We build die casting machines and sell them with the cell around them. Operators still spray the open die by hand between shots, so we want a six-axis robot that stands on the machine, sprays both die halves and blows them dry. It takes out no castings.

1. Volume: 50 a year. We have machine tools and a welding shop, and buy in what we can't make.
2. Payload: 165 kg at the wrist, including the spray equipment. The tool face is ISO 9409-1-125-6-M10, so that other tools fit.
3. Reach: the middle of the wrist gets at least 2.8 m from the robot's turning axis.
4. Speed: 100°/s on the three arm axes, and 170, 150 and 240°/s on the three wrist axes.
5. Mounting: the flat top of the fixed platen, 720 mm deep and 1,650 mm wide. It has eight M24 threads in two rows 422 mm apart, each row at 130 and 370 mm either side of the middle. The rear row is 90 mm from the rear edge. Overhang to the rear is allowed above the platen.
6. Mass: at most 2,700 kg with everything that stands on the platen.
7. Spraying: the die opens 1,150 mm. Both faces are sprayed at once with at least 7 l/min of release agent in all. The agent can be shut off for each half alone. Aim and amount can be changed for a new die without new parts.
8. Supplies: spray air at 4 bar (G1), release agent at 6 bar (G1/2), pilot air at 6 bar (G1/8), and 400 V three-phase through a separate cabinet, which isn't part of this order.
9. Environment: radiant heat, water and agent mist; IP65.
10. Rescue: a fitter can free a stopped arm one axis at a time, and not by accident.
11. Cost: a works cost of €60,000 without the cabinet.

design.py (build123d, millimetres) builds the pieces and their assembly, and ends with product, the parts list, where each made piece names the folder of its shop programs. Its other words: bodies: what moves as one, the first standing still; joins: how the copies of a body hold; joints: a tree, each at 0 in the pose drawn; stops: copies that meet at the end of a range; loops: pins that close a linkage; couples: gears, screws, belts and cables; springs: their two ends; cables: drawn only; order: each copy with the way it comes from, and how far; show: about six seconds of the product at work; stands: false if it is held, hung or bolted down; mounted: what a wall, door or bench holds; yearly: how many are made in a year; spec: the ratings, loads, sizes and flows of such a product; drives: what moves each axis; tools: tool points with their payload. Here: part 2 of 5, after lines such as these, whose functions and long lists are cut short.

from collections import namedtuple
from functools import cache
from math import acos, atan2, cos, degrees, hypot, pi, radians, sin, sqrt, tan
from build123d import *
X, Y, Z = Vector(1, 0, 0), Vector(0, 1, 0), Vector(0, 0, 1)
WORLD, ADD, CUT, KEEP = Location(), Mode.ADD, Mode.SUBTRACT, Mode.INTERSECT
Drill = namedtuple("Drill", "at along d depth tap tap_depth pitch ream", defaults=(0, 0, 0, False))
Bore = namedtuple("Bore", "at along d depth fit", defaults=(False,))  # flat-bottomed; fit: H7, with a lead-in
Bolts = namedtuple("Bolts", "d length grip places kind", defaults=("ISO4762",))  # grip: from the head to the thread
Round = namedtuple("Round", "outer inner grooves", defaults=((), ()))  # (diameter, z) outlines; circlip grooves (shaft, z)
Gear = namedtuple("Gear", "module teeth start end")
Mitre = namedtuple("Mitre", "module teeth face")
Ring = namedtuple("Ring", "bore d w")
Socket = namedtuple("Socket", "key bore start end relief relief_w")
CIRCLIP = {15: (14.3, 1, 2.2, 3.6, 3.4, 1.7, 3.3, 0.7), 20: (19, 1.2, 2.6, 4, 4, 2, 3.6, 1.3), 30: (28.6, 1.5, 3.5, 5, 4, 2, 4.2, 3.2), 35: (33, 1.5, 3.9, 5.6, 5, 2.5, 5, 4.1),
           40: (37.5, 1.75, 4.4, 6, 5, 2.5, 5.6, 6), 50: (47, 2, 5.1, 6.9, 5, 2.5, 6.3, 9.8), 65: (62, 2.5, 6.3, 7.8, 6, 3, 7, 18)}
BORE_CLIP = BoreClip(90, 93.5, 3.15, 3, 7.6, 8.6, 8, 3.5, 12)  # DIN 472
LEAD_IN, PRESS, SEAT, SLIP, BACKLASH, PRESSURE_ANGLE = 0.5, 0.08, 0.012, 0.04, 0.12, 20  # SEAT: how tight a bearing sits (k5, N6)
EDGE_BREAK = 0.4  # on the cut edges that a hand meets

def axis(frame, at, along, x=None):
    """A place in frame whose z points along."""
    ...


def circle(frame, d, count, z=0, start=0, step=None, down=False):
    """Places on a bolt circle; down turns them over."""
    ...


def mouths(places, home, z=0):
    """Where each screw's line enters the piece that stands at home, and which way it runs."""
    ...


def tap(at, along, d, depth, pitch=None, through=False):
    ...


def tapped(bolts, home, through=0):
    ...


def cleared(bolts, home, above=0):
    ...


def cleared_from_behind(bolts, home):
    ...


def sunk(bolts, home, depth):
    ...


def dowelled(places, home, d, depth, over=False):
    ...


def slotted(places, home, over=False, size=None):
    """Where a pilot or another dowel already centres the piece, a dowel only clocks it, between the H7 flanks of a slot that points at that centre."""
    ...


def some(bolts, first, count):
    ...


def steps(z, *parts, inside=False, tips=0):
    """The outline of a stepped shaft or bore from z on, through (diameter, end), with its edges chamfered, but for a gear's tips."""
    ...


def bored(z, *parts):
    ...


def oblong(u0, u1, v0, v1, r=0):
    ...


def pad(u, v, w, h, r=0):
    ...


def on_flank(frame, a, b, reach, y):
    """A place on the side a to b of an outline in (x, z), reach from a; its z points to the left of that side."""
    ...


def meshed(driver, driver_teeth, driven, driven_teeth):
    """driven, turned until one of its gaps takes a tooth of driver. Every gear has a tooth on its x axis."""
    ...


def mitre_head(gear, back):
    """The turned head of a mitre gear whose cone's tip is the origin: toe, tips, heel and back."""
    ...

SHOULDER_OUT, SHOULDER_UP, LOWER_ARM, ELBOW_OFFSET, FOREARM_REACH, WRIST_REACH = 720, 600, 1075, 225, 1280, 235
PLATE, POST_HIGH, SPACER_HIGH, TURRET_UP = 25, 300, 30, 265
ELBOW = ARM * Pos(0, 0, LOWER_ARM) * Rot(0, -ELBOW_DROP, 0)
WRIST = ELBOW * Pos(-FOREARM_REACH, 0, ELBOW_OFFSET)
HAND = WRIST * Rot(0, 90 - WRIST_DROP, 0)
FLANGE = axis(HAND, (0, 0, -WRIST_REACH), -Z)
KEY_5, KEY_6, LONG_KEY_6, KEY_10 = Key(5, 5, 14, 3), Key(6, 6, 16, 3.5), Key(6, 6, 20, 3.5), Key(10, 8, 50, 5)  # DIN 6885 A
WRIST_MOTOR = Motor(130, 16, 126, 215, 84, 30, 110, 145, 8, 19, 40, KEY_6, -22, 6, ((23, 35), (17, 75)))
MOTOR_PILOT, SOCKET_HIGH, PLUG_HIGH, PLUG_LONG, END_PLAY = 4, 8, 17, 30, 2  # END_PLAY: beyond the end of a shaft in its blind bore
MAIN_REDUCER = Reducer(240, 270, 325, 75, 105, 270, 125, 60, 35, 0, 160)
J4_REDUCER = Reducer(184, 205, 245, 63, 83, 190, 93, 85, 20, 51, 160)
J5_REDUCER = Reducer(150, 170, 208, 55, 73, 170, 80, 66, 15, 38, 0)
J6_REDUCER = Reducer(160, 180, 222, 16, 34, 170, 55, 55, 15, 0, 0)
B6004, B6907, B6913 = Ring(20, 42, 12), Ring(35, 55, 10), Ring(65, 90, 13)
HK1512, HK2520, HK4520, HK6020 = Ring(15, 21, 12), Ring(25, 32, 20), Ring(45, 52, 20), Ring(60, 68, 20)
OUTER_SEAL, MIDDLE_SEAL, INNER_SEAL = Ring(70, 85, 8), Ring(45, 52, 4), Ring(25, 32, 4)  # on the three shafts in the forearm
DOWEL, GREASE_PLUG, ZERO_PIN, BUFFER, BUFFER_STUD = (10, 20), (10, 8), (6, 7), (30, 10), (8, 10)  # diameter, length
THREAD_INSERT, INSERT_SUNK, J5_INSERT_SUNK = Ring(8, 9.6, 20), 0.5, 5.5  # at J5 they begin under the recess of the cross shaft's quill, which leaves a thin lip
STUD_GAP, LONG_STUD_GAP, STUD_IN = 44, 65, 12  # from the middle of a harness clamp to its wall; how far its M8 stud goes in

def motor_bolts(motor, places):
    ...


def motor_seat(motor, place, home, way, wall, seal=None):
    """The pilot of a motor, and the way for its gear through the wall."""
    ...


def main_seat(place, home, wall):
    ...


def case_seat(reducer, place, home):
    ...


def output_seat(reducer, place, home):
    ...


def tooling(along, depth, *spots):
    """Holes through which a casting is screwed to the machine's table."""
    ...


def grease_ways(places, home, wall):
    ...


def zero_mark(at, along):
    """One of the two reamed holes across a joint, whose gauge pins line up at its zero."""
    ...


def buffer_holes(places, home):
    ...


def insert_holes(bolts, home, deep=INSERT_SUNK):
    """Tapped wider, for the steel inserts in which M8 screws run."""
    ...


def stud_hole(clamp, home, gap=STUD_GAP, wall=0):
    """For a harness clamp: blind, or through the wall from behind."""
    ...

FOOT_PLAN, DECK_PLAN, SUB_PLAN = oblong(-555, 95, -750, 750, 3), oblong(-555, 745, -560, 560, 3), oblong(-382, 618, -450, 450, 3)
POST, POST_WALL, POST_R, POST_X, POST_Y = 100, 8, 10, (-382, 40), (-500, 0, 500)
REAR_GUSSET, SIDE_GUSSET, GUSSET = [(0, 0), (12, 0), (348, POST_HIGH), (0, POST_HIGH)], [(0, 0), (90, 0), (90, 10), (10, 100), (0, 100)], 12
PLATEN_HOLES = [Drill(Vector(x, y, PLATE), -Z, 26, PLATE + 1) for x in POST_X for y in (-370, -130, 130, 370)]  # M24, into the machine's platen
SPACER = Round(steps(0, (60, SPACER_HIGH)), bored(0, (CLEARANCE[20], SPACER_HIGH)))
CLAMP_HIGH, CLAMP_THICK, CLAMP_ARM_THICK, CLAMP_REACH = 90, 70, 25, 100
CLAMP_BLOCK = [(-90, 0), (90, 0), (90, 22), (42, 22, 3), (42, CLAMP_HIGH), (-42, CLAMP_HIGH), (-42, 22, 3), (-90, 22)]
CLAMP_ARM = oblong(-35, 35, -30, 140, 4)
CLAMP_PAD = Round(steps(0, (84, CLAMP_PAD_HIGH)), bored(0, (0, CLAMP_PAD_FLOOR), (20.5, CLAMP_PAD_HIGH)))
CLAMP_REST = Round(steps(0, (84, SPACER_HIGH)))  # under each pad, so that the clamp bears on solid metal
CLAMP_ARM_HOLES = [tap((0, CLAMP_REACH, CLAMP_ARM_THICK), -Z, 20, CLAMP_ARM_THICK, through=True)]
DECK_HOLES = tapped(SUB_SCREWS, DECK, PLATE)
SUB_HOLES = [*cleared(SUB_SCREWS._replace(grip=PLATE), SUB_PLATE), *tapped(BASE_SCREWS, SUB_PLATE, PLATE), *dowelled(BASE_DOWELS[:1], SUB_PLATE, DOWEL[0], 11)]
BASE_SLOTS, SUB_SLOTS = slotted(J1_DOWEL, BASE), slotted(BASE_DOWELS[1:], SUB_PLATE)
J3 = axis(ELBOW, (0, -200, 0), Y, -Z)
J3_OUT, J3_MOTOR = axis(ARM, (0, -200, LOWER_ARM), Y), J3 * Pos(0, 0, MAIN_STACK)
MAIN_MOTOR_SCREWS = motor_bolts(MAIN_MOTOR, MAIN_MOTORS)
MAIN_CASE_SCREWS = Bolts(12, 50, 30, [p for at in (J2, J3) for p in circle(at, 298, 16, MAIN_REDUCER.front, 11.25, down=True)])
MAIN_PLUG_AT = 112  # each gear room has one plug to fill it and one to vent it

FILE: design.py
# ---------------------------------------------------------------- elbow and forearm

GEARBOX_X, GEARBOX_HALF, CROSS_SHAFT = (-265, -140), 135, 136  # the wrist's cross shafts lie CROSS_SHAFT behind its centre
ELBOW_DISC = [(360, -186), (390, -186, 3), (390, -60, 14), (274, -60, 8), (270, -25, 4), (0, -25), (0, -95), (336, -95), (342, -92), (360, -92, 4)]
ELBOW_LEG = [(-263, 120), (-263, -108, 12), (-112, -160, 10), (-84, -122, 6), (-150, -62, 110), (-150, 120)]
ELBOW_LEG_ROOM = [(-249, 80, 10), (-249, -96, 10), (-164, -124, 10), (-164, 80, 10)]
ELBOW_FACET, FACET_WALL = [(145, -103), (30, -171), (145, -171)], 17  # the leg's foot is bevelled on the motors' side
ELBOW_LUG, ELBOW_PADS = [(-150, 106), (-216, 146, 6), (-168, 215, 6), (-100, 210, 3), (-76, 160)], [(-216, 55), (-216, -55)]
J3_BUFFERS = [on_flank(ELBOW, *ELBOW_LUG[:2], 32, -164), on_flank(ELBOW, *ELBOW_LUG[3:], 17, -164)]
# The wheels of J4, J5 and J6 get smaller toward the motors, so that each motor's pinion passes those before its own
WHEEL_TEETH, SPUR_CENTRES = [Gear(2, teeth, 2, 20) for teeth in (74, 51, 45)], 94
PINION_TEETH = [2 * SPUR_CENTRES // wheel.module - wheel.teeth for wheel in WHEEL_TEETH]
WHEEL_TIPS, PINION_TIPS = [wheel.module * (wheel.teeth + 2) for wheel in WHEEL_TEETH], [wheel.module * (teeth + 2) for wheel, teeth in zip(WHEEL_TEETH, PINION_TEETH)]
MOTOR_SPREAD = SPUR_CENTRES / sqrt(2)
WRIST_MOTORS = [axis(ELBOW, (GEARBOX_X[1], y * MOTOR_SPREAD, ELBOW_OFFSET + z * MOTOR_SPREAD), X, sockets) for y, z, sockets in ((1, -1, -Y), (-1, 1, -Z), (1, 1, Y))]
PAD_OUT, PAD_IN = round(MOTOR_SPREAD + WRIST_MOTOR.flange / 2), round(MOTOR_SPREAD - WRIST_MOTOR.flange / 2)
MOTOR_PAD = [*((y, ELBOW_OFFSET + z, 14) for y, z in ((PAD_IN, -PAD_OUT), (PAD_OUT, -PAD_OUT), (PAD_OUT, PAD_OUT), (-PAD_OUT, PAD_OUT), (-PAD_OUT, PAD_IN))), (PAD_IN, ELBOW_OFFSET + PAD_IN, 2)]
WRIST_MOTOR_SCREWS = motor_bolts(WRIST_MOTOR, WRIST_MOTORS)
FOREARM, FOREARM_LONG, FOREARM_SPIGOT = axis(ELBOW, (GEARBOX_X[0], 0, ELBOW_OFFSET), -X, Z), 670, (180, 7)
FOREARM_SKIN = [(0, -FOREARM_SPIGOT[1]), (FOREARM_SPIGOT[0] - SLIP, -FOREARM_SPIGOT[1]), (FOREARM_SPIGOT[0] - SLIP, 0), (268, 0), (268, 22, 2), (204, 22), (200, 27), (140, 32, 26), (140, 603, 12),
                (226, 636), (245, 645, 4), (245, FOREARM_LONG), (0, FOREARM_LONG)]
FOREARM_ROOM = [(0, -10), (78, -10), (78, 20, 4), (116, 45, 15), (116, 605, 15), (78, 630, 4), (78, FOREARM_LONG), (0, FOREARM_LONG)]
HOSE_BOSSES, HOSE_BOSS = (152, 322, 492), (24, 84)
FOREARM_SCREWS = Bolts(12, 45, 22, circle(FOREARM, 234, 8, 22, 22.5))
J4 = axis(WRIST, (262, 0, 0), X)
J4_CASE_SCREWS = Bolts(8, 30, 11, circle(J4, 225, 12, J4_REDUCER.back - 11, 15, down=True))
J4_OUT_SCREWS, J4_DOWEL = Bolts(10, 100, 80, circle(J4, 116, 10, 80, 18)), circle(J4, 116, 1)  # through the carrier into the wrist
FOREARM_COLLAR, COLLAR_Z = FOREARM_SKIN[-2][0], 657
FOREARM_PLUGS = [axis(FOREARM, (side * FOREARM_COLLAR / 2, 0, COLLAR_Z), X * side) for side in (-1, 1)]
FOREARM_BORES = [case_seat(J4_REDUCER, J4, FOREARM), *(Bore(Z * z, way, *seat, True) for z, way, deep in ((-FOREARM_SPIGOT[1], Z, B6913.w), (FOREARM_LONG, -Z, 26))
                                                       for seat in ((B6913.d - SEAT, deep), (OUTER_SEAL.d, deep + OUTER_SEAL.w + 1)))]
CARRIER_SEAL_SEAT = Bore(Vector(), Z, MIDDLE_SEAL.d, 12, True)  # in the J4 reducer
FOREARM_TOOLING = [hole._replace(d=5) for hole in tooling(-Z, 23, *(at.position for at in circle(WORLD, 256, 4, FOREARM_SCREWS.grip)))]
FOREARM_HOLES = [*cleared_from_behind(FOREARM_SCREWS, FOREARM), *insert_holes(J4_CASE_SCREWS, FOREARM), *(tap((HOSE_BOSS[1], 0, z), -X, 8, 14) for z in HOSE_BOSSES),
                 *grease_ways(FOREARM_PLUGS, FOREARM, 40), zero_mark((0, FOREARM_COLLAR / 2, COLLAR_Z), -Y)]
GEARBOX_WALL, GEARBOX_ROOM, PINION_ROOM, PINION_ROOMS_DEEP = 32, 166, 62, (90, 66)
TAIL_BOSS = (58, 4)  # diameter, height: it brings the inner shaft's tail bearing forward, clear of the motors' innermost screw holes
TAIL_SEAT_X = GEARBOX_X[1] - GEARBOX_WALL - TAIL_BOSS[1]
PINION_BOSS, PINION_BEARING = 74, WRIST_MOTORS[0] * Pos(0, 0, -79)  # the long J4 pinion runs in a needle bearing next to its teeth
CUP_GRIP = 0.05  # R6, as a drawn cup wants in light alloy
PINION_SEAT = [Bore(at, -along, HK4520.d - CUP_GRIP, HK4520.w, True) for at, along in mouths([PINION_BEARING], ELBOW)]
GEARBOX_COLLAR = [(0, GEARBOX_X[0]), (268, GEARBOX_X[0]), (268, -229, 2), (240, -229, 2), (240, -215), (0, -215)]  # it stands free on the motors' side
COLLAR_FROM, COLLAR_WALL, GEARBOX_BOSSES, GEARBOX_BOSS_TOP = (16, ELBOW_OFFSET - 20), 10, (-248, -184), ELBOW_OFFSET + GEARBOX_HALF + 12
GEARBOX_BOSS_Y = (0, -100)
MOTOR_ROUND, MOTOR_ROUND_END = GEARBOX_HALF - round(MOTOR_SPREAD), GEARBOX_X[1] - 24  # the upper corner is rounded about the J6 motor's axis, up to that motor's plate
ELBOW_PLUGS = [ELBOW * Pos(GEARBOX_BOSSES[1], 0, GEARBOX_BOSS_TOP), axis(ELBOW, (-200, GEARBOX_HALF, 145), Y), *(J3_MOTOR * Pos(0, side * MAIN_PLUG_AT) for side in (-1, 1))]
ELBOW_CLAMP = axis(ELBOW * Rot(0, 31, 0), (0, -78, -ELBOW_DISC[1][0] / 2 - STUD_GAP), -Z, Y)
ELBOW_BORES = [case_seat(MAIN_REDUCER, J3, ELBOW), *main_seat(J3_MOTOR, ELBOW, 52),
               *motor_seat(WRIST_MOTOR, WRIST_MOTORS[0], ELBOW, HK4520.bore + 3, 60),
               *(bore for at, tips in zip(WRIST_MOTORS[1:], PINION_TIPS[1:]) for bore in motor_seat(WRIST_MOTOR, at, ELBOW, tips + 2, GEARBOX_WALL + 1)),
               Bore(Vector(GEARBOX_X[0], 0, ELBOW_OFFSET), X, FOREARM_SPIGOT[0], 8, True), Bore(Vector(TAIL_SEAT_X, 0, ELBOW_OFFSET), X, B6004.d + SEAT, B6004.w, True),
               Bore(Vector(TAIL_SEAT_X, 0, ELBOW_OFFSET), X, 34, B6004.w + 2)]
ELBOW_TOOLING = [*(hole for way, y in ((Y, -110), (-Y, GEARBOX_HALF - 2)) for hole in tooling(way, 60, (-236, y, 10), (-222, y, -88))),
                 *tooling(X, 15, *((ELBOW_LEG[0][0], y, 45) for y in (0, 76)))]
ELBOW_HOLES = [*ELBOW_TOOLING, *tapped(some(MAIN_CASE_SCREWS, 16, 16), ELBOW), *tapped(some(MAIN_MOTOR_SCREWS, 8, 4), ELBOW), *tapped(WRIST_MOTOR_SCREWS, ELBOW), *tapped(FOREARM_SCREWS, ELBOW),
               *(tap((x, y, GEARBOX_BOSS_TOP), -Z, 8, 12) for x in GEARBOX_BOSSES for y in GEARBOX_BOSS_Y if y or x == GEARBOX_BOSSES[0]),
               *grease_ways(ELBOW_PLUGS[:1], ELBOW, 32), *grease_ways(ELBOW_PLUGS[1:2], ELBOW, 18),
               *grease_ways(ELBOW_PLUGS[2:], ELBOW, 50), stud_hole(ELBOW_CLAMP, ELBOW), *buffer_holes(J3_BUFFERS, ELBOW), zero_mark((ELBOW_DISC[1][0] / 2, -172, 0), -X),
               *(tap((x + k * 30, GEARBOX_HALF + 6, z), -Y, 10, 12) for x, z in ELBOW_PADS for k in (-1, 1))]

# ---------------------------------------------------------------- wrist gearing; lengths run from the tips of the mitre gears' cones

BIG_MITRE, SMALL_MITRE = Mitre(4, 18, 13), Mitre(3, 14, 9)
DRUM_WHEEL, CROSS_PINION, J5_PLANE, J6_PLANE, J5_HUB, J6_HUB = 104, 32, (156, 172), (180, 196), (151, 172), (179, 200)
QUILL_D, QUILL_FLANGE, QUILL_Z, MITRE_FRONT, BIG_TAIL, SMALL_TAIL, PIVOT_TAIL, J5_FACE = 80, 88, (58, 125), 30, 176, 200, 206, 70
# Quills and bearing carrier slide in to their flanges with retaining compound, so that their bearing seats keep their size.
# Against the mitre gears' thrust, the J4 carrier backs the first quill's rim, the cover the second one's flange, and a circlip the third one's
QUILL_RIM, QUILL_END = 62, QUILL_Z[1] + 0.9
QUILL = Round(steps(QUILL_Z[0], (QUILL_D - SLIP, 120), (QUILL_FLANGE, QUILL_Z[1]), (QUILL_RIM, QUILL_END)), bored(QUILL_Z[0], (B6907.d - SEAT / 2, 68), (49, 115), (B6907.d - SEAT / 2, QUILL_END)))
BEARING_RING = Round(steps(QUILL_Z[0], (QUILL_D - SLIP, J5_FACE - 4), (QUILL_FLANGE, J5_FACE - 0.2)), bored(QUILL_Z[0], (B6907.d - SEAT / 2, 68), (49, J5_FACE - 0.2)))
BIG_HEAD, BIG_DISH = (*mitre_head(BIG_MITRE, 43), (42, 43)), ((56, mitre_head(BIG_MITRE, 43)[0][1]), (46, MITRE_FRONT))
CUP_AT = (MITRE_FRONT + 2, BIG_TAIL - HK1512.w - 2)  # each needle bearing stops on a shoulder
HOLLOW_MITRE = Round(BIG_HEAD + steps(43, (42, QUILL_Z[0]), (35 + SEAT, 126), (35 - SEAT, BIG_TAIL))[2:],
                     BIG_DISH + bored(MITRE_FRONT, (HK1512.d - SEAT, CUP_AT[0] + HK1512.w), (18, CUP_AT[1]), (HK1512.d - SEAT, BIG_TAIL)), ((35, QUILL_Z[1]), (35, J5_PLANE[1])))
PIVOT_MITRE = Round(BIG_HEAD + steps(43, (42, QUILL_Z[0]), (35 + SEAT, 69), (35 - SEAT, J6_HUB[0]), (30 - SEAT, PIVOT_TAIL), (20 + SEAT, PIVOT_TAIL + B6004.w))[2:],
                    BIG_DISH + ((0, MITRE_FRONT), (0, PIVOT_TAIL + B6004.w)), ((35, 68), (30, J6_HUB[1])))
THRUST_WASHER, SHAFT_WASHER = Ring(15.2, 26, 2), Ring(25.2, 42, 2)
SMALL_CLIP = BIG_TAIL + THRUST_WASHER.w + 0.1
SOLID_MITRE = Round((*mitre_head(SMALL_MITRE, 26), (26, 26)) + steps(26, (26, MITRE_FRONT - THRUST_WASHER.w), (15 - SEAT, SMALL_TAIL))[2:], (), ((15, SMALL_CLIP), (15, J6_PLANE[1])))
J5_WHEEL_TEETH, J6_WHEEL_TEETH = Gear(2, DRUM_WHEEL, *J5_PLANE), Gear(2, DRUM_WHEEL, *J6_PLANE)
J5_CROSS_TEETH, J6_CROSS_TEETH = Gear(2, CROSS_PINION, *J5_PLANE), Gear(2, CROSS_PINION, *J6_PLANE)
J5_WHEEL = Round(steps(J5_HUB[0], (70, J5_PLANE[0]), (212, J5_PLANE[1]), tips=212), bored(J5_HUB[0], (50, J5_HUB[1])))
J6_WHEEL = Round(steps(J6_HUB[0], (46, J6_PLANE[0]), (212, J6_PLANE[1]), (46, J6_HUB[1]), tips=212), bored(J6_HUB[0], (30, J6_HUB[1])))
WHEEL_HOLES = (6, 130, 40)  # count, circle, diameter: they lighten the drum's wheels
J5_CROSS_PINION = Round(steps(126.5, (46, J5_PLANE[0]), (68, J5_PLANE[1]), tips=68), bored(126.5, (35, J5_PLANE[1])))
J6_CROSS_PINION = Round(steps(SMALL_CLIP + 1, (30, J6_PLANE[0]), (68, J6_PLANE[1]), tips=68), bored(SMALL_CLIP + 1, (15, J6_PLANE[1])))
WHEEL_AT, WHEEL_BORES, WHEEL_HUB = (886, 915, 944), (65, 40, 20), 22
SHAFT_WHEELS = [Round(steps(0, (bore + 10, teeth.start), (tips, teeth.end), (bore + 16, WHEEL_HUB), tips=tips), bored(0, (bore, WHEEL_HUB))) for bore, teeth, tips in zip(WHEEL_BORES, WHEEL_TEETH, WHEEL_TIPS)]
# Lip seals on all three shafts part the elbow gearbox, the J4 reducer and the wrist into three grease rooms; the forearm between them stays dry
OUTER_BUTT, OUTER_SHOULDERS, SEAL_LAND, REAR_CUP_AT = 189, (235, WHEEL_AT[0] - B6913.w), 13, 893
OUTER_SHAFT = Round(steps(OUTER_BUTT + END_PLAY, (65 - SEAT, 221), (65 + SEAT, OUTER_SHOULDERS[0]), (OUTER_SEAL.bore, OUTER_SHOULDERS[0] + SEAL_LAND), (72, OUTER_SHOULDERS[1] - SEAL_LAND),
                          (OUTER_SEAL.bore, OUTER_SHOULDERS[1]), (65 + SEAT, WHEEL_AT[0]), (65 - SEAT, 914.5)),
                    bored(OUTER_BUTT + END_PLAY, (50, REAR_CUP_AT - MIDDLE_SEAL.w), (HK4520.d - 2 * SEAT, 914.5)), ((65, WHEEL_AT[0] + WHEEL_HUB),))
# The two inner shafts float endwise. Flared sockets (H7 on g6) find the mitre gears' shanks, and a bush centres the innermost until its tail bearing is home.
# A sealed needle bearing joins the two near mid-span: they whirl at 9400 rpm, and the faster one runs at 3770
END_FLOAT, FLARE, MID_CUP_AT, STEADY_AT, STEADY_D, INNER_SEAL_AT, MIDDLE_END = 1, 3, 486, 925, 29, 937.5, WHEEL_AT[2] - SHAFT_WASHER.w
MIDDLE_START, INNER_START = QUILL_Z[1] + CIRCLIP[35][1] + END_FLOAT, SMALL_CLIP + CIRCLIP[15][1] + END_FLOAT
# Each socket's keyway is slotted inside its wall, which roofs the key, and runs out into a relief groove
MIDDLE_SOCKET, INNER_SOCKET = Socket(LONG_KEY_6, 35, MIDDLE_START, BIG_TAIL + 5, 42, 8), Socket(KEY_5, 15, INNER_START, SMALL_TAIL + 6, 21, 8)


def socketed(socket, beyond):
    """The inside of a socket, from its flared mouth to the bore beyond it."""
    return (socket.bore + FLARE, socket.start), (socket.bore, socket.start + FLARE), (socket.bore, socket.end), (beyond, socket.end)


MIDDLE_DEEP = ((33, MID_CUP_AT), (HK2520.d - 2 * SEAT, MID_CUP_AT + HK2520.w))  # the way in and the seat of that bearing
MIDDLE_REAR = ((28, STEADY_AT), (STEADY_D, INNER_SEAL_AT), (INNER_SEAL.d, MIDDLE_END))
MID_CUP_SEAT = (MIDDLE_DEEP[0], (MIDDLE_DEEP[1][0], MID_CUP_AT), MIDDLE_DEEP[1], (MIDDLE_REAR[0][0], MIDDLE_DEEP[1][1]))
MIDDLE_SHAFT = Round(steps(MIDDLE_START, (MIDDLE_SEAL.bore, 144), (46, 884), (HK4520.bore, WHEEL_AT[1]), (40 - SEAT, MIDDLE_END)),
                     socketed(MIDDLE_SOCKET, MIDDLE_DEEP[0][0]) + MID_CUP_SEAT + bored(MID_CUP_AT, *MIDDLE_REAR)[2:], ((40, WHEEL_AT[1] + WHEEL_HUB),))
TAIL_AT = FOREARM_REACH - CROSS_SHAFT + TAIL_SEAT_X
INNER_SHAFT = Round(steps(INNER_START, (HK2520.bore, WHEEL_AT[2]), (20 + SEAT, TAIL_AT + B6004.w)), (*socketed(INNER_SOCKET, 0), (0, TAIL_AT + B6004.w)), ((20, WHEEL_AT[2] + WHEEL_HUB),))
STEADY_BUSH = Round(steps(STEADY_AT, (STEADY_D + PRESS, 937)), bored(STEADY_AT, (HK2520.bore + 0.4, 937)))
OUTER_KEY, BIG_KEY, SMALL_KEY, PIVOT_KEY, J5_KEY = 204, 160, sum(J6_PLANE) / 2, sum(J6_HUB) / 2, sum(J5_HUB) / 2 - J5_FACE
MOTOR_FACE = FOREARM_REACH - CROSS_SHAFT + GEARBOX_X[1]
MOTOR_PINION_TEETH = [Gear(2, teeth, z + 2 - MOTOR_FACE, z + 21 - MOTOR_FACE) for teeth, z in zip(PINION_TEETH, WHEEL_AT)]
PINION_SHANKS = [((34, -80), (HK4520.bore - SEAT, -6)), ((36, -6),), ((36, -6),)]
MOTOR_PINIONS = [Round(steps(g.start, (tips, g.end), *shank, tips=tips), bored(g.start, (11, -50), (6.6, -WRIST_MOTOR.shaft_l), (WRIST_MOTOR.shaft, -6)))
                 for g, tips, shank in zip(MOTOR_PINION_TEETH, PINION_TIPS, PINION_SHANKS)]
ALONG_ARM, ACROSS_ARM = axis(WRIST, (CROSS_SHAFT, 0, 0), X), axis(WRIST, (CROSS_SHAFT, 0, 0), -Y)
J5_AXIS, J6_AXIS = axis(WRIST, (0, 0, 0), -Y), axis(HAND, (0, 0, 0), -Z)
J5_CROSS = meshed(ALONG_ARM, BIG_MITRE.teeth, ACROSS_ARM, BIG_MITRE.teeth)
J5_DRUM = meshed(J5_CROSS, CROSS_PINION, J5_AXIS, DRUM_WHEEL)
J6_CROSS = meshed(ALONG_ARM, SMALL_MITRE.teeth, ACROSS_ARM, SMALL_MITRE.teeth)
J6_PIVOT = meshed(J6_CROSS, CROSS_PINION, J5_AXIS, DRUM_WHEEL)
J6_MITRE = meshed(J6_PIVOT, BIG_MITRE.teeth, J6_AXIS, BIG_MITRE.teeth)
QUILLS = [ALONG_ARM, J5_CROSS, J6_MITRE]
WRIST_ROTORS = [meshed(ALONG_ARM, wheel.teeth, motor, teeth) for wheel, motor, teeth in zip(WHEEL_TEETH, WRIST_MOTORS, PINION_TEETH)]
PINION_SCREWS = Bolts(6, 20, 10, [at * Pos(0, 0, -50) * Rot(180, 0, 0) for at in WRIST_ROTORS])

# ---------------------------------------------------------------- wrist

DRUM_D, DRUM_Y, SEAM_Y, TILT_HUB, J6_FACE = 250, (-230, -82), -QUILL_Z[1], 164, 205
TILT_FOOT = J6_REDUCER.back - J6_FACE
J5, J6 = J5_AXIS * Pos(0, 0, J5_FACE), axis(HAND, (0, 0, -J6_FACE), Z)
J5_IN, J5_OUT, J6_IN = J5_DRUM * J5_AXIS.inverse() * J5, HAND * WRIST.inverse() * J5, J6_MITRE * J6_AXIS.inverse() * J6
J4_INPUT = Round(steps(J4_REDUCER.hub_from, (J4_REDUCER.hub, J4_REDUCER.length)), bored(J4_REDUCER.hub_from, (J4_REDUCER.bore, 63), (65, J4_REDUCER.length)))
J5_INPUT = Round(steps(J5_REDUCER.hub_from, (J5_REDUCER.hub, J5_HUB[0] - J5_FACE), (50, 108)), bored(J5_REDUCER.hub_from, (J5_REDUCER.bore, 108)), ((50, J5_HUB[1] - J5_FACE),))
J6_SOCKET = (J6_FACE - BIG_TAIL - END_PLAY, J6_FACE - QUILL_Z[1] - CIRCLIP[35][1] - END_PLAY)  # it floats on its mitre gear's shank
J6_INPUT = Round(steps(J6_REDUCER.hub_from, (J6_REDUCER.hub, J6_SOCKET[1])), bored(J6_REDUCER.hub_from, (0, J6_SOCKET[0]), (35, J6_SOCKET[1])))
WRIST_COLLAR = [(0, 176), (104, 176, 10), (134, 198, 60), (138, 242, 4), (205, 242, 3), (205, 267), (0, 267)]
WRIST_NECK = [(SEAM_Y, 76, 200, 57), (-90, 78, 216, 60), (-55, 82, 228, 61), (-20, 85, 234, 58), (12, 91, 235, 50), (32, 103, 234, 38), (46, 126, 230, 18)]  # y, from x, to x, half height
COVER_TAIL = [(SEAM_Y, 76, 200, 57), (-160, 76, 192, 54), (-198, 76, 184, 49), (-213, 80, 179, 44)]
HUB_SWEEP = [(0, DRUM_Y[1] - 5), (J5_REDUCER.body + 8, DRUM_Y[1] - 5), (J5_REDUCER.body + 8, -66), (148, -25), (148, 80), (0, 80)]
MITRE_ROOM = [(0, 15), (58, 15), (82, 30), (82, 57), (0, 57)]
TILT_SKIN = [(0, 66), (132, 66, 65), (132, -116, 14), (222, -150, 5), (222, TILT_FOOT), (0, TILT_FOOT)]
TILT_SWEEP = [(0, 69), (138, 69, 68), (138, -113, 14), (228, -147, 6), (228, -190), (0, -190)]
TILT_CHEEK, CHEEK_SWEEP, TILT_CHEEK_Y = [(-64, -146, 34), (64, -146, 34), (64, 64, 63), (-64, 64, 63)], oblong(-68, 68, -150, 0, 34), (12, 84)  # flat, on the motors' side
CHEEK_ROOM = [(-50, -118, 24), (50, -118, 24), (50, 44, 49), (-50, 44, 49)]
J5_CASE_SCREWS = Bolts(8, 35, 10, circle(J5, 190, 12, J5_REDUCER.front + 10, 15))
J5_OUT_SCREWS, J5_DOWEL = Bolts(10, 90, 69, circle(J5_OUT, 120, 10, 69)), circle(J5_OUT, 120, 1, 0, 90)
J6_CASE_SCREWS = Bolts(8, 30, 10, circle(J6, 196, 12, J6_REDUCER.back - 10, 15, down=True))  # like those of J4 and J5 they run in thread inserts, round which the T6 castings bear 74 MPa of shear at most, at 30 kN
J6_OUT_SCREWS, J6_DOWEL = Bolts(10, 35, 19, circle(J6, 106, 6, -19, 15, down=True)), circle(J6, 106, 1, 0, 45)
COVER_SCREWS = Bolts(6, 50, 36, [J5_AXIS * Rot(0, 0, a) * Pos(116.5, 0, -SEAM_Y - 36) * Rot(180, 0, 0) for a in (45, 90, 135, 180, 220, 320)])
# Four more screws, sunk in flutes of the cover, clamp its tail round the cross pinions
TAIL_SCREWS = Bolts(6, 30, 16, [WRIST * Pos(CROSS_SHAFT, 0) * Rot(0, a, 0) * axis(WORLD, (r, SEAM_Y - 16, 0), -Y) for a, r in ((-72, 51), (-24, 53), (24, 53), (72, 51))])
TAIL_FLUTE, TAIL_SPOT_FACES = [(-7, -7, 6.5), (25, -10), (25, 10), (-7, 7, 6.5)], sunk(TAIL_SCREWS, WRIST, 1)
COVER_DOWEL, COVER_SLOT, COVER_DOWEL_AT, COVER_SUNK = (6, 16), (7.5, 6, 9), (112, 270), 7
COVER_DOWELS = [J5_AXIS * Rot(0, 0, a) * Pos(116.5, 0, -SEAM_Y) for a in COVER_DOWEL_AT]
COVER_PLUGS, WRIST_PLUGS = [WRIST * Rot(0, angle, 0) * Pos(0, -152, DRUM_D / 2 - 0.4) for angle in (22, 202)], [axis(WRIST, (143, WRIST_NECK[-1][0], 0), Y)]
TILT_PLUGS = [axis(HAND, (0, TILT_CHEEK_Y[1], 0), Y), axis(HAND, (-88.5, 0, -133), Z.rotate(Axis.Y, -37), Y)]  # for the mitre room and the J6 reducer
WRIST_BORES = [output_seat(J4_REDUCER, J4, WRIST), Bore(Vector(0, SEAM_Y, 0), Y, J5_REDUCER.body, 44, True),
               Bore(Vector(262, 0, 0), -X, QUILL_FLANGE + 1, 6), Bore(Vector(262, 0, 0), -X, QUILL_D, 70, True),
               Bore(Vector(CROSS_SHAFT, SEAM_Y, 0), Y, QUILL_FLANGE + 1, 5), Bore(Vector(CROSS_SHAFT, SEAM_Y, 0), Y, QUILL_D, 69, True), *sunk(COVER_SCREWS, WRIST, COVER_SUNK)]
WRIST_HOLES = [*tapped(J4_OUT_SCREWS, WRIST), *insert_holes(J5_CASE_SCREWS, WRIST, J5_INSERT_SUNK), *cleared(COVER_SCREWS, WRIST), *tapped(TAIL_SCREWS, WRIST), *dowelled(COVER_DOWELS, WRIST, COVER_DOWEL[0], 8), *grease_ways(WRIST_PLUGS, WRIST, 16),
               zero_mark((254, WRIST_COLLAR[-2][0] / 2, 0), -Y), zero_mark((0, -93, -DRUM_D / 2), Z)]
COVER_BORES = [Bore(Vector(0, -PIVOT_TAIL, 0), -Y, B6004.d + SEAT, B6004.w + END_PLAY, True)]  # the pivot shaft's tail bearing floats in it
COVER_HOLES = [*tapped(COVER_SCREWS, WRIST), *cleared_from_behind(TAIL_SCREWS, WRIST), *dowelled(COVER_DOWELS[:1], WRIST, COVER_DOWEL[0], 9, True), *grease_ways(COVER_PLUGS, WRIST, 18)]
WRIST_SLOTS, COVER_SLOTS = slotted(J4_DOWEL, WRIST), slotted([COVER_DOWELS[1] * Rot(0, 0, 90 - (COVER_DOWEL_AT[1] - COVER_DOWEL_AT[0]) / 2)], WRIST, True, COVER_SLOT)
TILT_BORES = [output_seat(J5_REDUCER, J5_OUT, HAND), Bore(Vector(0, -J5_FACE, 0), Y, QUILL_FLANGE + 1, 4), Bore(Vector(0, -J5_FACE, 0), Y, QUILL_D, 14, True), case_seat(J6_REDUCER, J6, HAND),
              Bore(Z * TILT_FOOT, Z, BORE_CLIP.bore, -120 - TILT_FOOT), Bore(Z * TILT_FOOT, Z, QUILL_D, END_PLAY - QUILL_Z[0] - TILT_FOOT, True)]
QUILL_GROOVE = Bore(Z * -(QUILL_Z[1] + BORE_CLIP.thick + 0.1), Z, BORE_CLIP.groove, BORE_CLIP.groove_w)  # its outer flank leaves the circlip 0.1
TILT_HOLES = [*tapped(J5_OUT_SCREWS, HAND), *insert_holes(J6_CASE_SCREWS, HAND), *grease_ways(TILT_PLUGS, HAND, 24),
              zero_mark((TILT_SKIN[1][0] / 2, 0, -20), -X), zero_mark((TILT_SKIN[-2][0] / 2, 0, -159), -X)]
TILT_SLOTS = slotted(J5_DOWEL, HAND)
FLANGE_PILOT, FLANGE_RECESS = 160, 80  # ISO 9409-1-125-6-M10: h8 and H7
TOOL_FLANGE = Round(steps(-35, (190, -8), (FLANGE_PILOT - SLIP, 0)), bored(-35, (J6_REDUCER.out, -30), (40, -8), (FLANGE_RECESS, 0)))
ADAPTER_THICK = 18
ADAPTER = Round(steps(-6, (FLANGE_RECESS - SLIP, 0), (148, ADAPTER_THICK)), bored(-6, (40, ADAPTER_THICK)))
ADAPTER_SCREWS, FLANGE_DOWEL = Bolts(10, 20, 7, circle(FLANGE, 125, 6, 7)), circle(FLANGE, 125, 1, 0, 90)
FLANGE_BORES = sunk(J6_OUT_SCREWS, FLANGE, 11)
FLANGE_HOLES = [*cleared(J6_OUT_SCREWS, FLANGE), *(hole._replace(depth=31) for hole in tapped(ADAPTER_SCREWS, FLANGE)), *dowelled(FLANGE_DOWEL, FLANGE, DOWEL[0], 10), zero_mark((95, 0, -22), -X)]
ADAPTER_BORES, ADAPTER_HOLES = sunk(ADAPTER_SCREWS, FLANGE, 11), cleared(ADAPTER_SCREWS, FLANGE)
FLANGE_SLOTS, ADAPTER_SLOTS = slotted(J6_DOWEL, FLANGE), slotted(FLANGE_DOWEL, FLANGE, True)

# ---------------------------------------------------------------- lance and spray head

LANCE, LANCE_WALL, LANCE_R, LANCE_LONG, LANCE_FOOT, LANCE_FOOT_THICK = 70, 6, 9, 642, 140, 16  # steel: 1 g each way on the head works its welds by 31 MPa
LANCE_AT = Pos((FLANGE * Pos(0, 0, ADAPTER_THICK)).position - Z * LANCE_LONG)
HEAD = LANCE_AT * Pos(0, 0, -LANCE_FOOT_THICK)
HEAD_X, HEAD_Y, HEAD_HIGH, CROWN, LEDGE, CROWN_ROOF, SIDE_THICK, COVER_THICK = 152, 250, 490, 30, 16, 10, 12, 2
ROOM_X, ROOM_Y, NOZZLE_MID = HEAD_X - SIDE_THICK, HEAD_Y - COVER_THICK, -255
LEDGE_WIDE, SKIN, POCKET_R = 12, 3, 11  # crown, floor and nozzle plates are pocketed, to spare the wrist

HEAD_POCKET = pad(0, 0, 2 * (ROOM_X - LEDGE_WIDE), 2 * (ROOM_Y - LEDGE_WIDE), POCKET_R)
FLOOR_BAYS, FLOOR_RIB = 3, 5  # ribs part the floor's pocket into bays
BAY_PITCH = (2 * (ROOM_X - LEDGE_WIDE) + FLOOR_RIB) / FLOOR_BAYS
BAY, BAY_X = (BAY_PITCH - FLOOR_RIB, 2 * (ROOM_Y - LEDGE_WIDE), POCKET_R), [BAY_PITCH * (k - (FLOOR_BAYS - 1) / 2) for k in range(FLOOR_BAYS)]
LANCE_SCREWS = Bolts(8, 16, 7, [HEAD * Pos(x, y, 7) for x in (-53, 53) for y in (-53, 53)])
HEAD_FLOOR = HEAD * Pos(0, 0, -HEAD_HIGH)
SIDES = [axis(HEAD, (side * HEAD_X, 0, NOZZLE_MID), X * side, Y * side) for side in (-1, 1)]  # outer, inner: y is up, z is outward
SIDE_PLAN = oblong(-ROOM_Y, ROOM_Y, -HEAD_HIGH - NOZZLE_MID, -CROWN - NOZZLE_MID)
SIDE_POCKET = pad(0, -(HEAD_HIGH + CROWN) / 2 - NOZZLE_MID, 2 * (ROOM_Y - LEDGE), HEAD_HIGH - CROWN - 2 * LEDGE, 7)
LEDGE_Z = (-CROWN - LEDGE / 2, LEDGE / 2 - HEAD_HIGH)
PLATE_SCREWS = Bolts(6, 20, SIDE_THICK, [at * Pos(x, z - NOZZLE_MID) for at in SIDES for x in (-210, 210) for z in LEDGE_Z], "ISO7380")
HEAD_COVERS = [axis(HEAD, (0, side * ROOM_Y, 0), Y * side, X * -side) for side in (-1, 1)]
HEAD_COVER_HOLES = [*((x, z) for z in LEDGE_Z for x in (-76, 76)), *((x * (HEAD_X - SIDE_THICK / 2), z) for x in (-1, 1) for z in (-110, -410))]
HEAD_COVER_PLAN = oblong(-HEAD_X, HEAD_X, -HEAD_HIGH, -CROWN - 0.5, 1)
HEAD_COVER_SCREWS = Bolts(5, 10, COVER_THICK, [at * Pos(x, z, COVER_THICK) for at in HEAD_COVERS for x, z in HEAD_COVER_HOLES], "ISO7380")
# Each manifold is sawn from an extrusion whose galleries are plugged at both ends: one for air beside the nozzles' seats, and one for release agent under them.
# The two meet only at the jet in each swivel, whose check valve shuts when the agent's pressure falls; the same air then blows the die dry
# The upright manifolds fan their nozzles out in turn, and the lying ones space theirs wider, so that the horns clear one another
# screw: x, and the two y; spread, fan: how the swivels are set, along and across; side: where the air runs
Block = namedtuple("Block", "long wide thick nozzles pitch screw spread side slope fan", defaults=(-1, 0, ()))
LONG_BLOCK, SHORT_BLOCK = Block(266, 44, 40, 4, 71, (90, -15, 12), 1.5, fan=(-3, 13)), Block(202, 44, 40, 3, 71, (60, -15, 12), 1.5, fan=(-3, 13))
MIDDLE_BAR, LEVEL_BAR = Block(230, 44, 40, 3, 91, (75, -15, 12), 2), Block(332, 70, 40, 4, 95, (120, -27, 27), 1)
UPPER_BAR, LOWER_BAR = (Block(332, 70, 34, 4, 95, (120, -26, 16), 1, 1, slope) for slope in (24, 30))
COLUMNS, BAR_PLUG, SMALL_PLUG = ((-214, 90), (214, -90)), (14, 10), (8, 8)
AIR_WAY, AGENT_WAY, AIR_BORE, AGENT_BORE = (10.5, 18), (0, 29), 12.5, 7  # each gallery's distance beside and under the seats, and its diameter
JET, JET_PITCH, JET_ORIFICE = (6, 20, 26), 0.75, 0.6  # thread, from and to which depth under the seat; 0.2 l/min each at 2 bar over the air
BLOCKS = [*((LONG_BLOCK, SIDES[0] * Pos(x, 0) * Rot(0, 0, turn)) for x, turn in COLUMNS), *((MIDDLE_BAR, SIDES[0] * Rot(0, 0, turn) * Pos(0, 71)) for turn in (0, 180)),
          (UPPER_BAR, SIDES[0] * Pos(0, 182)), (LOWER_BAR, SIDES[0] * Pos(0, -194) * Rot(0, 0, 180)),
          *((SHORT_BLOCK, SIDES[1] * Pos(x, 0) * Rot(0, 0, turn)) for x, turn in COLUMNS), *((MIDDLE_BAR, SIDES[1] * Rot(0, 0, turn) * Pos(0, 55)) for turn in (0, 180)),
          *((LEVEL_BAR, SIDES[1] * Pos(0, y)) for y in (165, -165))]


def seats(block):
    return [Pos(block.pitch * (k - (block.nozzles - 1) / 2), 0, block.thick) * Rot(-block.slope, 0, 0) for k in range(block.nozzles)]


def aim(block, k):
    return Rot(-block.fan[k % 2] if block.fan else 0, block.spread * (k - (block.nozzles - 1) / 2), 0)


def gallery(block, aside, under):
    return Vector(*(round(v, 1) for v in (seats(block)[0] * Pos(0, aside, -under)).position))


def air_gallery(block):
    return gallery(block, block.side * AIR_WAY[0], AIR_WAY[1])


def block_voids(block):
    """(y, z, diameter) of each gallery in the extrusion."""
    return [(way.Y, way.Z, d) for way, d in ((air_gallery(block), AIR_BORE), (gallery(block, *AGENT_WAY), AGENT_BORE))]


def block_feed(block):
    return Pos(block.pitch / 2 * (block.nozzles % 2), air_gallery(block).Y + 2 * block.side) * Rot(180, 0, 0)


def agent_feed(block):
    return Pos(block_feed(block).position.X - block.pitch, gallery(block, *AGENT_WAY).Y - 5 * block.side) * Rot(180, 0, 0)


def gallery_ends(block, way):
    return [axis(WORLD, (side * block.long / 2, way.Y, way.Z), X * side) for side in (-1, 1)]


def block_plugs(block):
    return gallery_ends(block, air_gallery(block))


def agent_plugs(block):
    return gallery_ends(block, gallery(block, *AGENT_WAY))


def block_screws(block, place=WORLD):
    x, *ys = block.screw
    return Bolts(6, 12, SKIN, [place * Pos(side * x, y, -SKIN) * Rot(180, 0, 0) for side, y in zip((-1, 1), ys)])


def block_holes(block):
    return [*(tap(*mouth, d, long + 3, pitch) for plugs, (d, long), pitch in ((block_plugs, BAR_PLUG, 1.5), (agent_plugs, SMALL_PLUG, 1)) for mouth in mouths(plugs(block), WORLD)),
            *(tap(*mouth, NOZZLE_THREAD, SWIVEL_STUD + 2.5, 1.5) for mouth in mouths(seats(block), WORLD)),
            *(tap(*mouth, JET[0], JET[2] - SEAT_FLOOR, JET_PITCH, True) for mouth in mouths(seats(block), WORLD, -SEAT_FLOOR)),
            tap(*mouths([block_feed(block)], WORLD)[0], G_1_4[0], 14, G_1_4[1])._replace(depth=max(17, round(air_gallery(block).Z) + 1)),
            tap(*mouths([agent_feed(block)], WORLD)[0], G_1_8[0], 8, G_1_8[1])._replace(depth=round(gallery(block, *AGENT_WAY).Z) + 2), *tapped(block_screws(block), WORLD)]


def near(bolts, test):
    return bolts._replace(places=[p for p in bolts.places if test((HEAD.inverse() * p).position)])


# Each nozzle stands in a ball swivel. It is aimed at the die by hand, and the swivel's nut then clamps the ball; these settings are not listed as joints
SWIVEL_BALL, SWIVEL_CENTRE, SWIVEL_FOOT, SWIVEL_NUT, SWIVEL_STEM = 30, 17, (27, 6), (34, 22), (21, 21)  # flats and top of foot, nut and stem
SWIVELS = [at * seat for block, at in BLOCKS for seat in seats(block)]
BALLS = [at * seat * Pos(0, 0, SWIVEL_CENTRE) * aim(block, k) for block, at in BLOCKS for k, seat in enumerate(seats(block))]
NOZZLES = [at * Pos(0, 0, SWIVEL_STEM[1]) for at in BALLS]
NOZZLE_THREAD, SWIVEL_STUD, SEAT_FLOOR, NOZZLE_STUD, NOZZLE_LONG = 16, 12, 17, 12, 6
HORN_WALL, HORN_BEND, HORN_HOLE, HORN_THROAT, HORN_D, HORN_LONG, COLLAR_LONG = 1.2, 3, 10, 22, 90, 186, 74  # the throat is widened to bear 100 N at the mouth
NOZZLE = Round(((15, -NOZZLE_STUD), (NOZZLE_THREAD, 0.5 - NOZZLE_STUD), (NOZZLE_THREAD, -3), (13.5, -3), (13.5, 0), (HORN_THROAT, 0), (HORN_THROAT, NOZZLE_LONG), (9.9, NOZZLE_LONG), (9.9, NOZZLE_LONG + 4)),
               ((6, -NOZZLE_STUD), (6, 0), (2.5, 0), (2.5, NOZZLE_LONG + 4)))
BLOCK_SCREWS = block_screws(LONG_BLOCK)._replace(places=[p for block, at in BLOCKS for p in block_screws(block, at).places])
G_1_8, G_1_4, G_1_2, G_1 = (9.728, 0.907), (13.157, 1.337), (20.955, 1.814), (33.249, 2.309)  # ISO 228
Fitting = namedtuple("Fitting", "thread stud flats high tube way")  # way: its hole in the nozzle plate
AIR_FITTING, AGENT_FITTING, THROTTLE = Fitting(G_1_4, 8, 17, 20, 8, 22), Fitting(G_1_8, 6, 13, 20, 6, 18), Fitting(G_1_8, 6, 13, 36, 6, 18)
FEEDS, THROTTLES = ([at * feed(block) for block, at in BLOCKS] for feed in (block_feed, agent_feed))  # a throttle trims each manifold's agent
BAR_PLUGS, SMALL_PLUGS = ([[at * plug for plug in plugs(block)] for block, at in BLOCKS] for plugs in (block_plugs, agent_plugs))
# The atomizer's block has an air gallery and an agent gallery for each die half; pilot air draws that half's needle off its soft seat
ATOMIZER_AT, ATOMIZER = HEAD * Pos(0, 0, -CROWN_ROOF), (62, -70, 214, 106)  # half width, from y, to y, height
STEP_Y, STEP_Z = 78, -64  # the outlets stand on a step
GALLERY_X, NEEDLE_X, GALLERY_Z, AGENT_Y, PILOT_Y, AIR_Y, JET_Z, PISTON_Z = (-20, 20), (-42, 42), -42, 100, 134, 178, -28, -62
OUTLETS, AGENT_OUTLETS = ([ATOMIZER_AT * Pos(x, -46 + 22 * k, STEP_Z) * Rot(180, 0, 0) for x in rows for k in range(6)] for rows in (GALLERY_X, NEEDLE_X))
NEEDLES = [ATOMIZER_AT * Pos(x, AGENT_Y, JET_Z) * Rot(180, 0, 0) for x in NEEDLE_X]
SEAT_LONG = 6  # its press fit holds the needle's seat against the agent when the needle lifts
NEEDLE_SEAT = Round(((8, 0), (10 + PRESS, 1), (10 + PRESS, SEAT_LONG)), ((4, 0), (4, SEAT_LONG - 1), (6, SEAT_LONG)))
NEEDLE = Round(((2, SEAT_LONG - 2), (7, SEAT_LONG + 0.5), (7, 20), (10 - SLIP, 22), (10 - SLIP, 27), (7.6, 27), (7.6, 29), (10 - SLIP, 29), (10 - SLIP, 39), (23, 39), (24 - SLIP, 39.5),
                (24 - SLIP, 42), (21.6, 42), (21.6, 44), (24 - SLIP, 44), (24 - SLIP, 47), (11, 47), (11, 60)))
NEEDLE_SPRING, NEEDLE_CAP = (16, 2, 2.5, 15, 20), (26, 16, 31, 4)  # outside, wire, coils, fitted, free; DIN 908: thread, its length, and the collar that sets the lift
STEM_RING, PISTON_RING = (7.5, 1.5), (21.5, 1.5)
RING_LEAD_IN = (1.5, 20)  # ISO 3601-2: length and angle of the cone that eases a stem's O-ring into its guide
GALLERY_PLUGS = [axis(ATOMIZER_AT, (x, ATOMIZER[1], GALLERY_Z), -Y) for x in GALLERY_X]
AGENT_PLUGS = [axis(ATOMIZER_AT, (ATOMIZER[0], AGENT_Y, -20), X), *(axis(ATOMIZER_AT, (x, ATOMIZER[1], GALLERY_Z), -Y) for x in NEEDLE_X)]
VALVES, VALVE = [axis(ATOMIZER_AT, (side * ATOMIZER[0], (AGENT_Y + PILOT_Y) / 2, PISTON_Z - 2.5), X * side, Y * side) for side in (-1, 1)], (44, 34, 20)
VALVE_SCREWS = Bolts(4, 30, VALVE[2], [at * Pos(0, y, VALVE[2]) for at in VALVES for y in (-11, 11)])
ATOMIZER_SCREWS = Bolts(8, 20, CROWN_ROOF, [HEAD * Pos(x, y) for x in (-34, 34) for y in (82, 204)], "ISO7380")
VALVE_SOCKET = HEAD * Pos(80, 200)
ATOMIZER_BORES = [bore for x in NEEDLE_X for bore in (Bore(Vector(x, AGENT_Y, -ATOMIZER[3]), Z, 24, ATOMIZER[3] + PISTON_Z, True), Bore(Vector(x, AGENT_Y, PISTON_Z), Z, 10, JET_Z - PISTON_Z))]
STEM_GUIDES = ATOMIZER_BORES[1::2]
ATOMIZER_HOLES = [*(tap(at, along, 20, 14, 1.5)._replace(depth=AIR_Y - ATOMIZER[1] + 5) for at, along in mouths(GALLERY_PLUGS, ATOMIZER_AT)),
                  tap((0, AIR_Y, 0), -Z, G_1[0], 20, G_1[1])._replace(depth=46), tap((0, AGENT_Y, 0), -Z, G_1_2[0], 14, G_1_2[1])._replace(depth=23),
                  tap((0, PILOT_Y, 0), -Z, G_1_8[0], 9, G_1_8[1])._replace(depth=67),
                  *grease_ways(AGENT_PLUGS[:1], ATOMIZER_AT, ATOMIZER[0] + NEEDLE_X[1] + 3),
                  *(tap(*mouth, BAR_PLUG[0], BAR_PLUG[1] + 3, 1.5)._replace(depth=AGENT_Y - ATOMIZER[1] - 3) for mouth in mouths(AGENT_PLUGS[1:], ATOMIZER_AT)),
                  Drill(Vector(ATOMIZER[0], PILOT_Y, PISTON_Z - 2.5), -X, 4.5, ATOMIZER[0]), Drill(Vector(-ATOMIZER[0], PILOT_Y, PISTON_Z - 2.5), X, 4.5, ATOMIZER[0] - 2),
                  *(Drill(Vector(side * ATOMIZER[0], AGENT_Y, PISTON_Z - 2.5), X * -side, 4, 15) for side in (-1, 1)),
                  *(Drill(Vector(side * ATOMIZER[0], AGENT_Y, -82), X * -side, 2, 15) for side in (-1, 1)),  # they vent the springs' rooms
                  *(Drill(Vector(x, AGENT_Y, JET_Z), Z, 4, 6) for x in NEEDLE_X), *(tap((x, AGENT_Y, -ATOMIZER[3]), Z, NEEDLE_CAP[0], NEEDLE_CAP[1] + 2.5, 1.5) for x in NEEDLE_X),
                  *(tap(at, along, G_1_4[0], 11, G_1_4[1])._replace(depth=18) for at, along in mouths(OUTLETS, ATOMIZER_AT)),
                  *(tap(at, along, G_1_8[0], 8, G_1_8[1])._replace(depth=20) for at, along in mouths(AGENT_OUTLETS, ATOMIZER_AT)),
                  *tapped(VALVE_SCREWS, ATOMIZER_AT), *tapped(ATOMIZER_SCREWS, ATOMIZER_AT)]
CROWN_BORES = [Bore(Vector(0, y, 0), -Z, d, CROWN_ROOF + 0.5) for y, d in ((AGENT_Y, 40), (PILOT_Y, 22), (AIR_Y, 60))]  # room for the sockets that drive ISO 1179 studs of 27, 14 and 41 across flats
CROWN_HOLES = [*tapped(LANCE_SCREWS, HEAD, CROWN_ROOF), *cleared(ATOMIZER_SCREWS, HEAD), *tapped(near(PLATE_SCREWS, lambda p: p.Z > -50), HEAD, LEDGE_WIDE),
               *tapped(near(HEAD_COVER_SCREWS, lambda p: p.Z > -50), HEAD, LEDGE_WIDE), tap(*mouths([VALVE_SOCKET], HEAD)[0], 16, CROWN_ROOF, 1.5, True)]
FLOOR_HOLES = [hole for bolts in (PLATE_SCREWS, HEAD_COVER_SCREWS) for hole in tapped(near(bolts, lambda p: p.Z < -450), HEAD_FLOOR, LEDGE_WIDE)]
SIDE_HOLES = [[*cleared(some(PLATE_SCREWS, 4 * k, 4), at), *cleared(some(BLOCK_SCREWS, 12 * k, 12), at), *tapped(near(HEAD_COVER_SCREWS, lambda p: p.X * (2 * k - 1) > ROOM_X), at),
               *(Drill(*mouth, size.way, SKIN + 1) for size, feeds in ((AIR_FITTING, FEEDS), (THROTTLE, THROTTLES)) for mouth in mouths(feeds[6 * k:6 * k + 6], at, SKIN))] for k, at in enumerate(SIDES)]

# ---------------------------------------------------------------- features


def corners(points):
    """Each corner (u, v, radius) of an outline: its point, or the start, middle and end of its arc."""
    out = []
    for a, b, c in zip([points[-1], *points], points, [*points[1:], points[0]]):
        here, r = Vector(*b[:2]), b[2] if len(b) > 2 else 0
        if not r:
            out.append([here])
            continue
        back, on = (Vector(*a[:2]) - here).normalized(), (Vector(*c[:2]) - here).normalized()
        half = acos(back.dot(on)) / 2
        out.append([here + back * (r / tan(half)), here + (back + on).normalized() * (r / sin(half) - r), here + on * (r / tan(half))])
    return out


def figure(points):
    """The sketch of an outline."""
    turns = corners(list(points))
    with BuildSketch() as sketch:
        with BuildLine():
            for turn, following in zip(turns, turns[1:] + turns[:1]):
                if len(turn) == 3:
                    ThreePointArc(*turn)
                if (following[0] - turn[-1]).length > 1e-6:
                    Line(turn[-1], following[0])
        make_face()
    return sketch.sketch


def slab(points, along, start, end, edge=0):
    """An outline in (y, z), (x, z) or (x, y), extruded along the third axis, with its rims rounded by edge."""
    plane = Plane.YZ.offset(start) if along == X else Plane.XZ.offset(-start) if along == Y else Plane.XY.offset(start)
    with BuildPart() as part:
        extrude(plane * figure(points), end - start, dir=along)
        if edge:
            ends = part.faces().sort_by(Axis((0, 0, 0), along))
            fillet(ends[0].edges() + ends[-1].edges(), edge)
    return part.part


def prism(points, along, start, end, edge=0, mode=ADD):
    add(slab(points, along, start, end, edge), mode=mode)


def block(x0, x1, y0, y1, z0, z1, r=0, mode=ADD):
    prism(oblong(x0, x1, y0, y1, r), Z, z0, z1, mode=mode)


def spun(points):
    """An outline in (diameter, z), revolved about z."""
    with BuildPart() as part:
        revolve(Plane.XZ * figure([(p[0] / 2, *p[1:]) for p in points]), Axis.Z)
    return part.part


def revolved(points, place=WORLD, mode=ADD):
    add(place * spun(points), mode=mode)


def barrel(d, start, end, place=WORLD, mode=ADD):
    with Locations(place * Pos(0, 0, (start + end) / 2)):
        Cylinder(d / 2, abs(end - start), mode=mode)


def blend(r):
    """Fillets the foot of the last feature."""
    fillet(edges(Select.NEW), r)


def across(x, z):
    """An axis along y."""
    return axis(WORLD, (x, 0, z), Y)


def turned(shape):
    inner = shape.inner or ((0, shape.outer[0][1]), (0, shape.outer[-1][1]))
    revolved([*shape.outer, *reversed(inner)])
    for shaft, z in shape.grooves:
        root, wide, *_ = CIRCLIP[shaft]
        revolved(oblong(root, shaft + 1, z, z + wide + 0.1), mode=CUT)


@cache
def drill_shape(d, depth, tap_d, tap_depth, ream):
    point = d / 2 / tan(radians(59))
    if tap_d:
        return spun([(0, -0.3), (tap_d, -0.3), (tap_d, tap_depth), (d, tap_depth), (d, depth), (0, depth + point)])
    if ream:
        return spun([(0, -0.3), (d, -0.3), (d, depth), (0, depth + point)])
    return spun([(0, -0.3), (d, -0.3), (d, depth), (0, depth + point)])


def mouth_depth(bore, bores):
    """How far under its face a bore begins, where it lies in a wider one."""
    return max([0, *(other.depth for other in bores if other.at == bore.at and other.along == bore.along and other.d > bore.d)])


@cache
def slot_shape(long, w, depth):
    with BuildPart() as part:
        with BuildSketch(Plane.XY.offset(-LEAD_IN)) as outline:
            SlotOverall(long, w)
        extrude(outline.sketch, LEAD_IN - depth)
        extrude(outline.sketch, LEAD_IN + 0.3, taper=-45)
    return part.part


def machined(bores=(), holes=(), slots=()):
    """Slots and bores with their lead-ins, then the drilled, reamed and tapped holes."""
    tools = [place * slot_shape(*size) for place, *size in slots]
    for bore in bores:
        top, lead = mouth_depth(bore, bores), LEAD_IN * bore.fit
        rim = [(bore.d + 2 * lead + 0.6, top - 0.3), (bore.d, top + lead)] if lead else [(bore.d, top - 0.3)]
        tools.append(Plane(bore.at, z_dir=bore.along) * spun([(0, top - 0.3), *rim, (bore.d, bore.depth), (0, bore.depth)]))
    tools += [Plane(h.at, z_dir=h.along) * drill_shape(h.d, h.depth, h.tap, h.tap_depth, h.ream) for h in holes]
    add(tools, mode=CUT)


def flared(bore, long, angle):
    revolved([(0, 0), (bore.d + 2 * long * tan(radians(angle)), 0), (bore.d, long), (0, long)], axis(WORLD, bore.at, bore.along), CUT)


def keyseat(key, shaft, z):
    with BuildSketch(Plane((shaft / 2 - key.depth, 0, z), Z, X)) as slot:
        SlotOverall(key.length, key.w)
    extrude(slot.sketch, key.h, mode=CUT)


def keyway_top(key, shaft):
    return shaft / 2 - key.depth + key.h + 0.3


def keyway(key, shaft, start, end):
    block(0, keyway_top(key, shaft), -key.w / 2, key.w / 2, start, end, mode=CUT)


def keyed(place, key, shaft, z):
    return axis(place, (shaft / 2 - key.depth, 0, z), X, Z)


def half_gap(module, teeth, r):
    """Half the angle of the gap between two involute teeth, at radius r."""
    pitch, angle = module * teeth / 2, radians(PRESSURE_ANGLE)
    roll = acos(min(1, pitch * cos(angle) / r))
    return pi / 2 / teeth + BACKLASH / 2 / pitch + (tan(roll) - roll) - (tan(angle) - angle)


def spur_teeth(gear):
    pitch = gear.module * gear.teeth / 2
    root, tip = pitch - 1.25 * gear.module, pitch + gear.module - 0.01
    foot = max(root, pitch * cos(radians(PRESSURE_ANGLE)))
    def spot(gap, r, side):
        angle = (2 * gap + 1) * pi / gear.teeth + side * half_gap(gear.module, gear.teeth, r)
        return r * cos(angle), r * sin(angle), gear.start
    outline = []
    for gap in range(gear.teeth):
        for side in (-1, 1):
            outline.append(Edge.make_three_point_arc(*(spot(gap, r, side) for r in (foot, (foot + tip) / 2, tip))))
            if foot > root:
                outline.append(Edge.make_line(spot(gap, root, side), spot(gap, foot, side)))
        outline += [Edge.make_line(spot(gap, root, -1), spot(gap, root, 1)), Edge.make_line(spot(gap, tip, 1), spot(gap + 1, tip, -1))]
    extrude(Face(Wire.make_circle(tip + 2, Plane.XY.offset(gear.start)), [Wire(outline)]), gear.end - gear.start, dir=Z, mode=CUT)


def mitre_gap(gear):
    """One gap of a straight mitre gear on its back cone, about the x axis: flank, round root and flank, three points each."""
    cone, teeth = gear.module * gear.teeth / sqrt(2), gear.teeth * sqrt(2)
    def spot(high, side):
        r = cone + high * gear.module
        angle = side * half_gap(gear.module, teeth, r)
        up = r * cos(angle) - cone
        return Vector((cone + up) / sqrt(2), r * sin(angle), (cone - up) / sqrt(2))
    return [[spot(1.25, -1), spot(0.2, -1), spot(-0.8, -1)], [spot(-0.8, -1), spot(-1.3, 0), spot(-0.8, 1)], [spot(-0.8, 1), spot(0.2, 1), spot(1.25, 1)]]


def mitre_teeth(gear):
    arcs, sections = mitre_gap(gear), []
    for share in (0.5, 1.1):
        left, right = arcs[0][0] * share, arcs[2][2] * share
        over = (left + right) / 2 + Vector(1, 0, -1) * share
        sections.append(Wire([*(Edge.make_three_point_arc(*(p * share for p in arc)) for arc in arcs), Edge.make_line(right, over), Edge.make_line(over, left)]))
    cutter = Solid.make_loft(sections, ruled=True)
    add([Rot(0, 0, 360 * (k + 0.5) / gear.teeth) * cutter for k in range(gear.teeth)], mode=CUT)


def flowing(rows):
    """A smooth body along y through rows (y, from x, to x, half height)."""
    with BuildPart() as part:
        for y, x0, x1, half in rows:
            with BuildSketch(Plane.XZ.offset(-y)):
                with Locations(((x0 + x1) / 2, 0)):
                    RectangleRounded(x1 - x0, 2 * half, 0.92 * half)
        loft()
    return part.part


# ---------------------------------------------------------------- plain turned and flat pieces


@cache
def make_round(shape):
    with BuildPart() as part:
        turned(shape)
    return part.part


def make_plate(plan, thick, holes=(), bores=(), slots=()):
    with BuildPart() as part:
        prism(plan, Z, 0, thick)
        if holes:
            machined(bores, holes, slots)
    return part.part


# ---------------------------------------------------------------- bracket


def make_foot():
    return make_plate(FOOT_PLAN, PLATE, PLATEN_HOLES)


def make_deck():
    return make_plate(DECK_PLAN, PLATE, DECK_HOLES)


def make_sub_plate():
    return make_plate(SUB_PLAN, PLATE, SUB_HOLES, slots=SUB_SLOTS)


@cache
def make_post():
    with BuildPart() as part:
        with BuildSketch():
            RectangleRounded(POST, POST, POST_R)
            RectangleRounded(POST - 2 * POST_WALL, POST - 2 * POST_WALL, POST_R - POST_WALL, mode=CUT)
        extrude(amount=POST_HIGH)
    return part.part


@cache
def make_rear_gusset():
    with BuildPart() as part:
        prism(REAR_GUSSET, Z, 0, GUSSET)
        chamfer(part.edges().sort_by(SortBy.LENGTH)[-2:], EDGE_BREAK)  # the free side; the others are welded
    return part.part


@cache
def make_side_gusset():
    return make_plate(SIDE_GUSSET, GUSSET)


def make_spacer():
    return make_round(SPACER)


@cache
def make_clamp_block():
    return make_plate(CLAMP_BLOCK, CLAMP_THICK)


@cache
def make_clamp_arm():
    return make_plate(CLAMP_ARM, CLAMP_ARM_THICK, CLAMP_ARM_HOLES)


def make_clamp_pad():
    return make_round(CLAMP_PAD)


def make_clamp_rest():
    return make_round(CLAMP_REST)
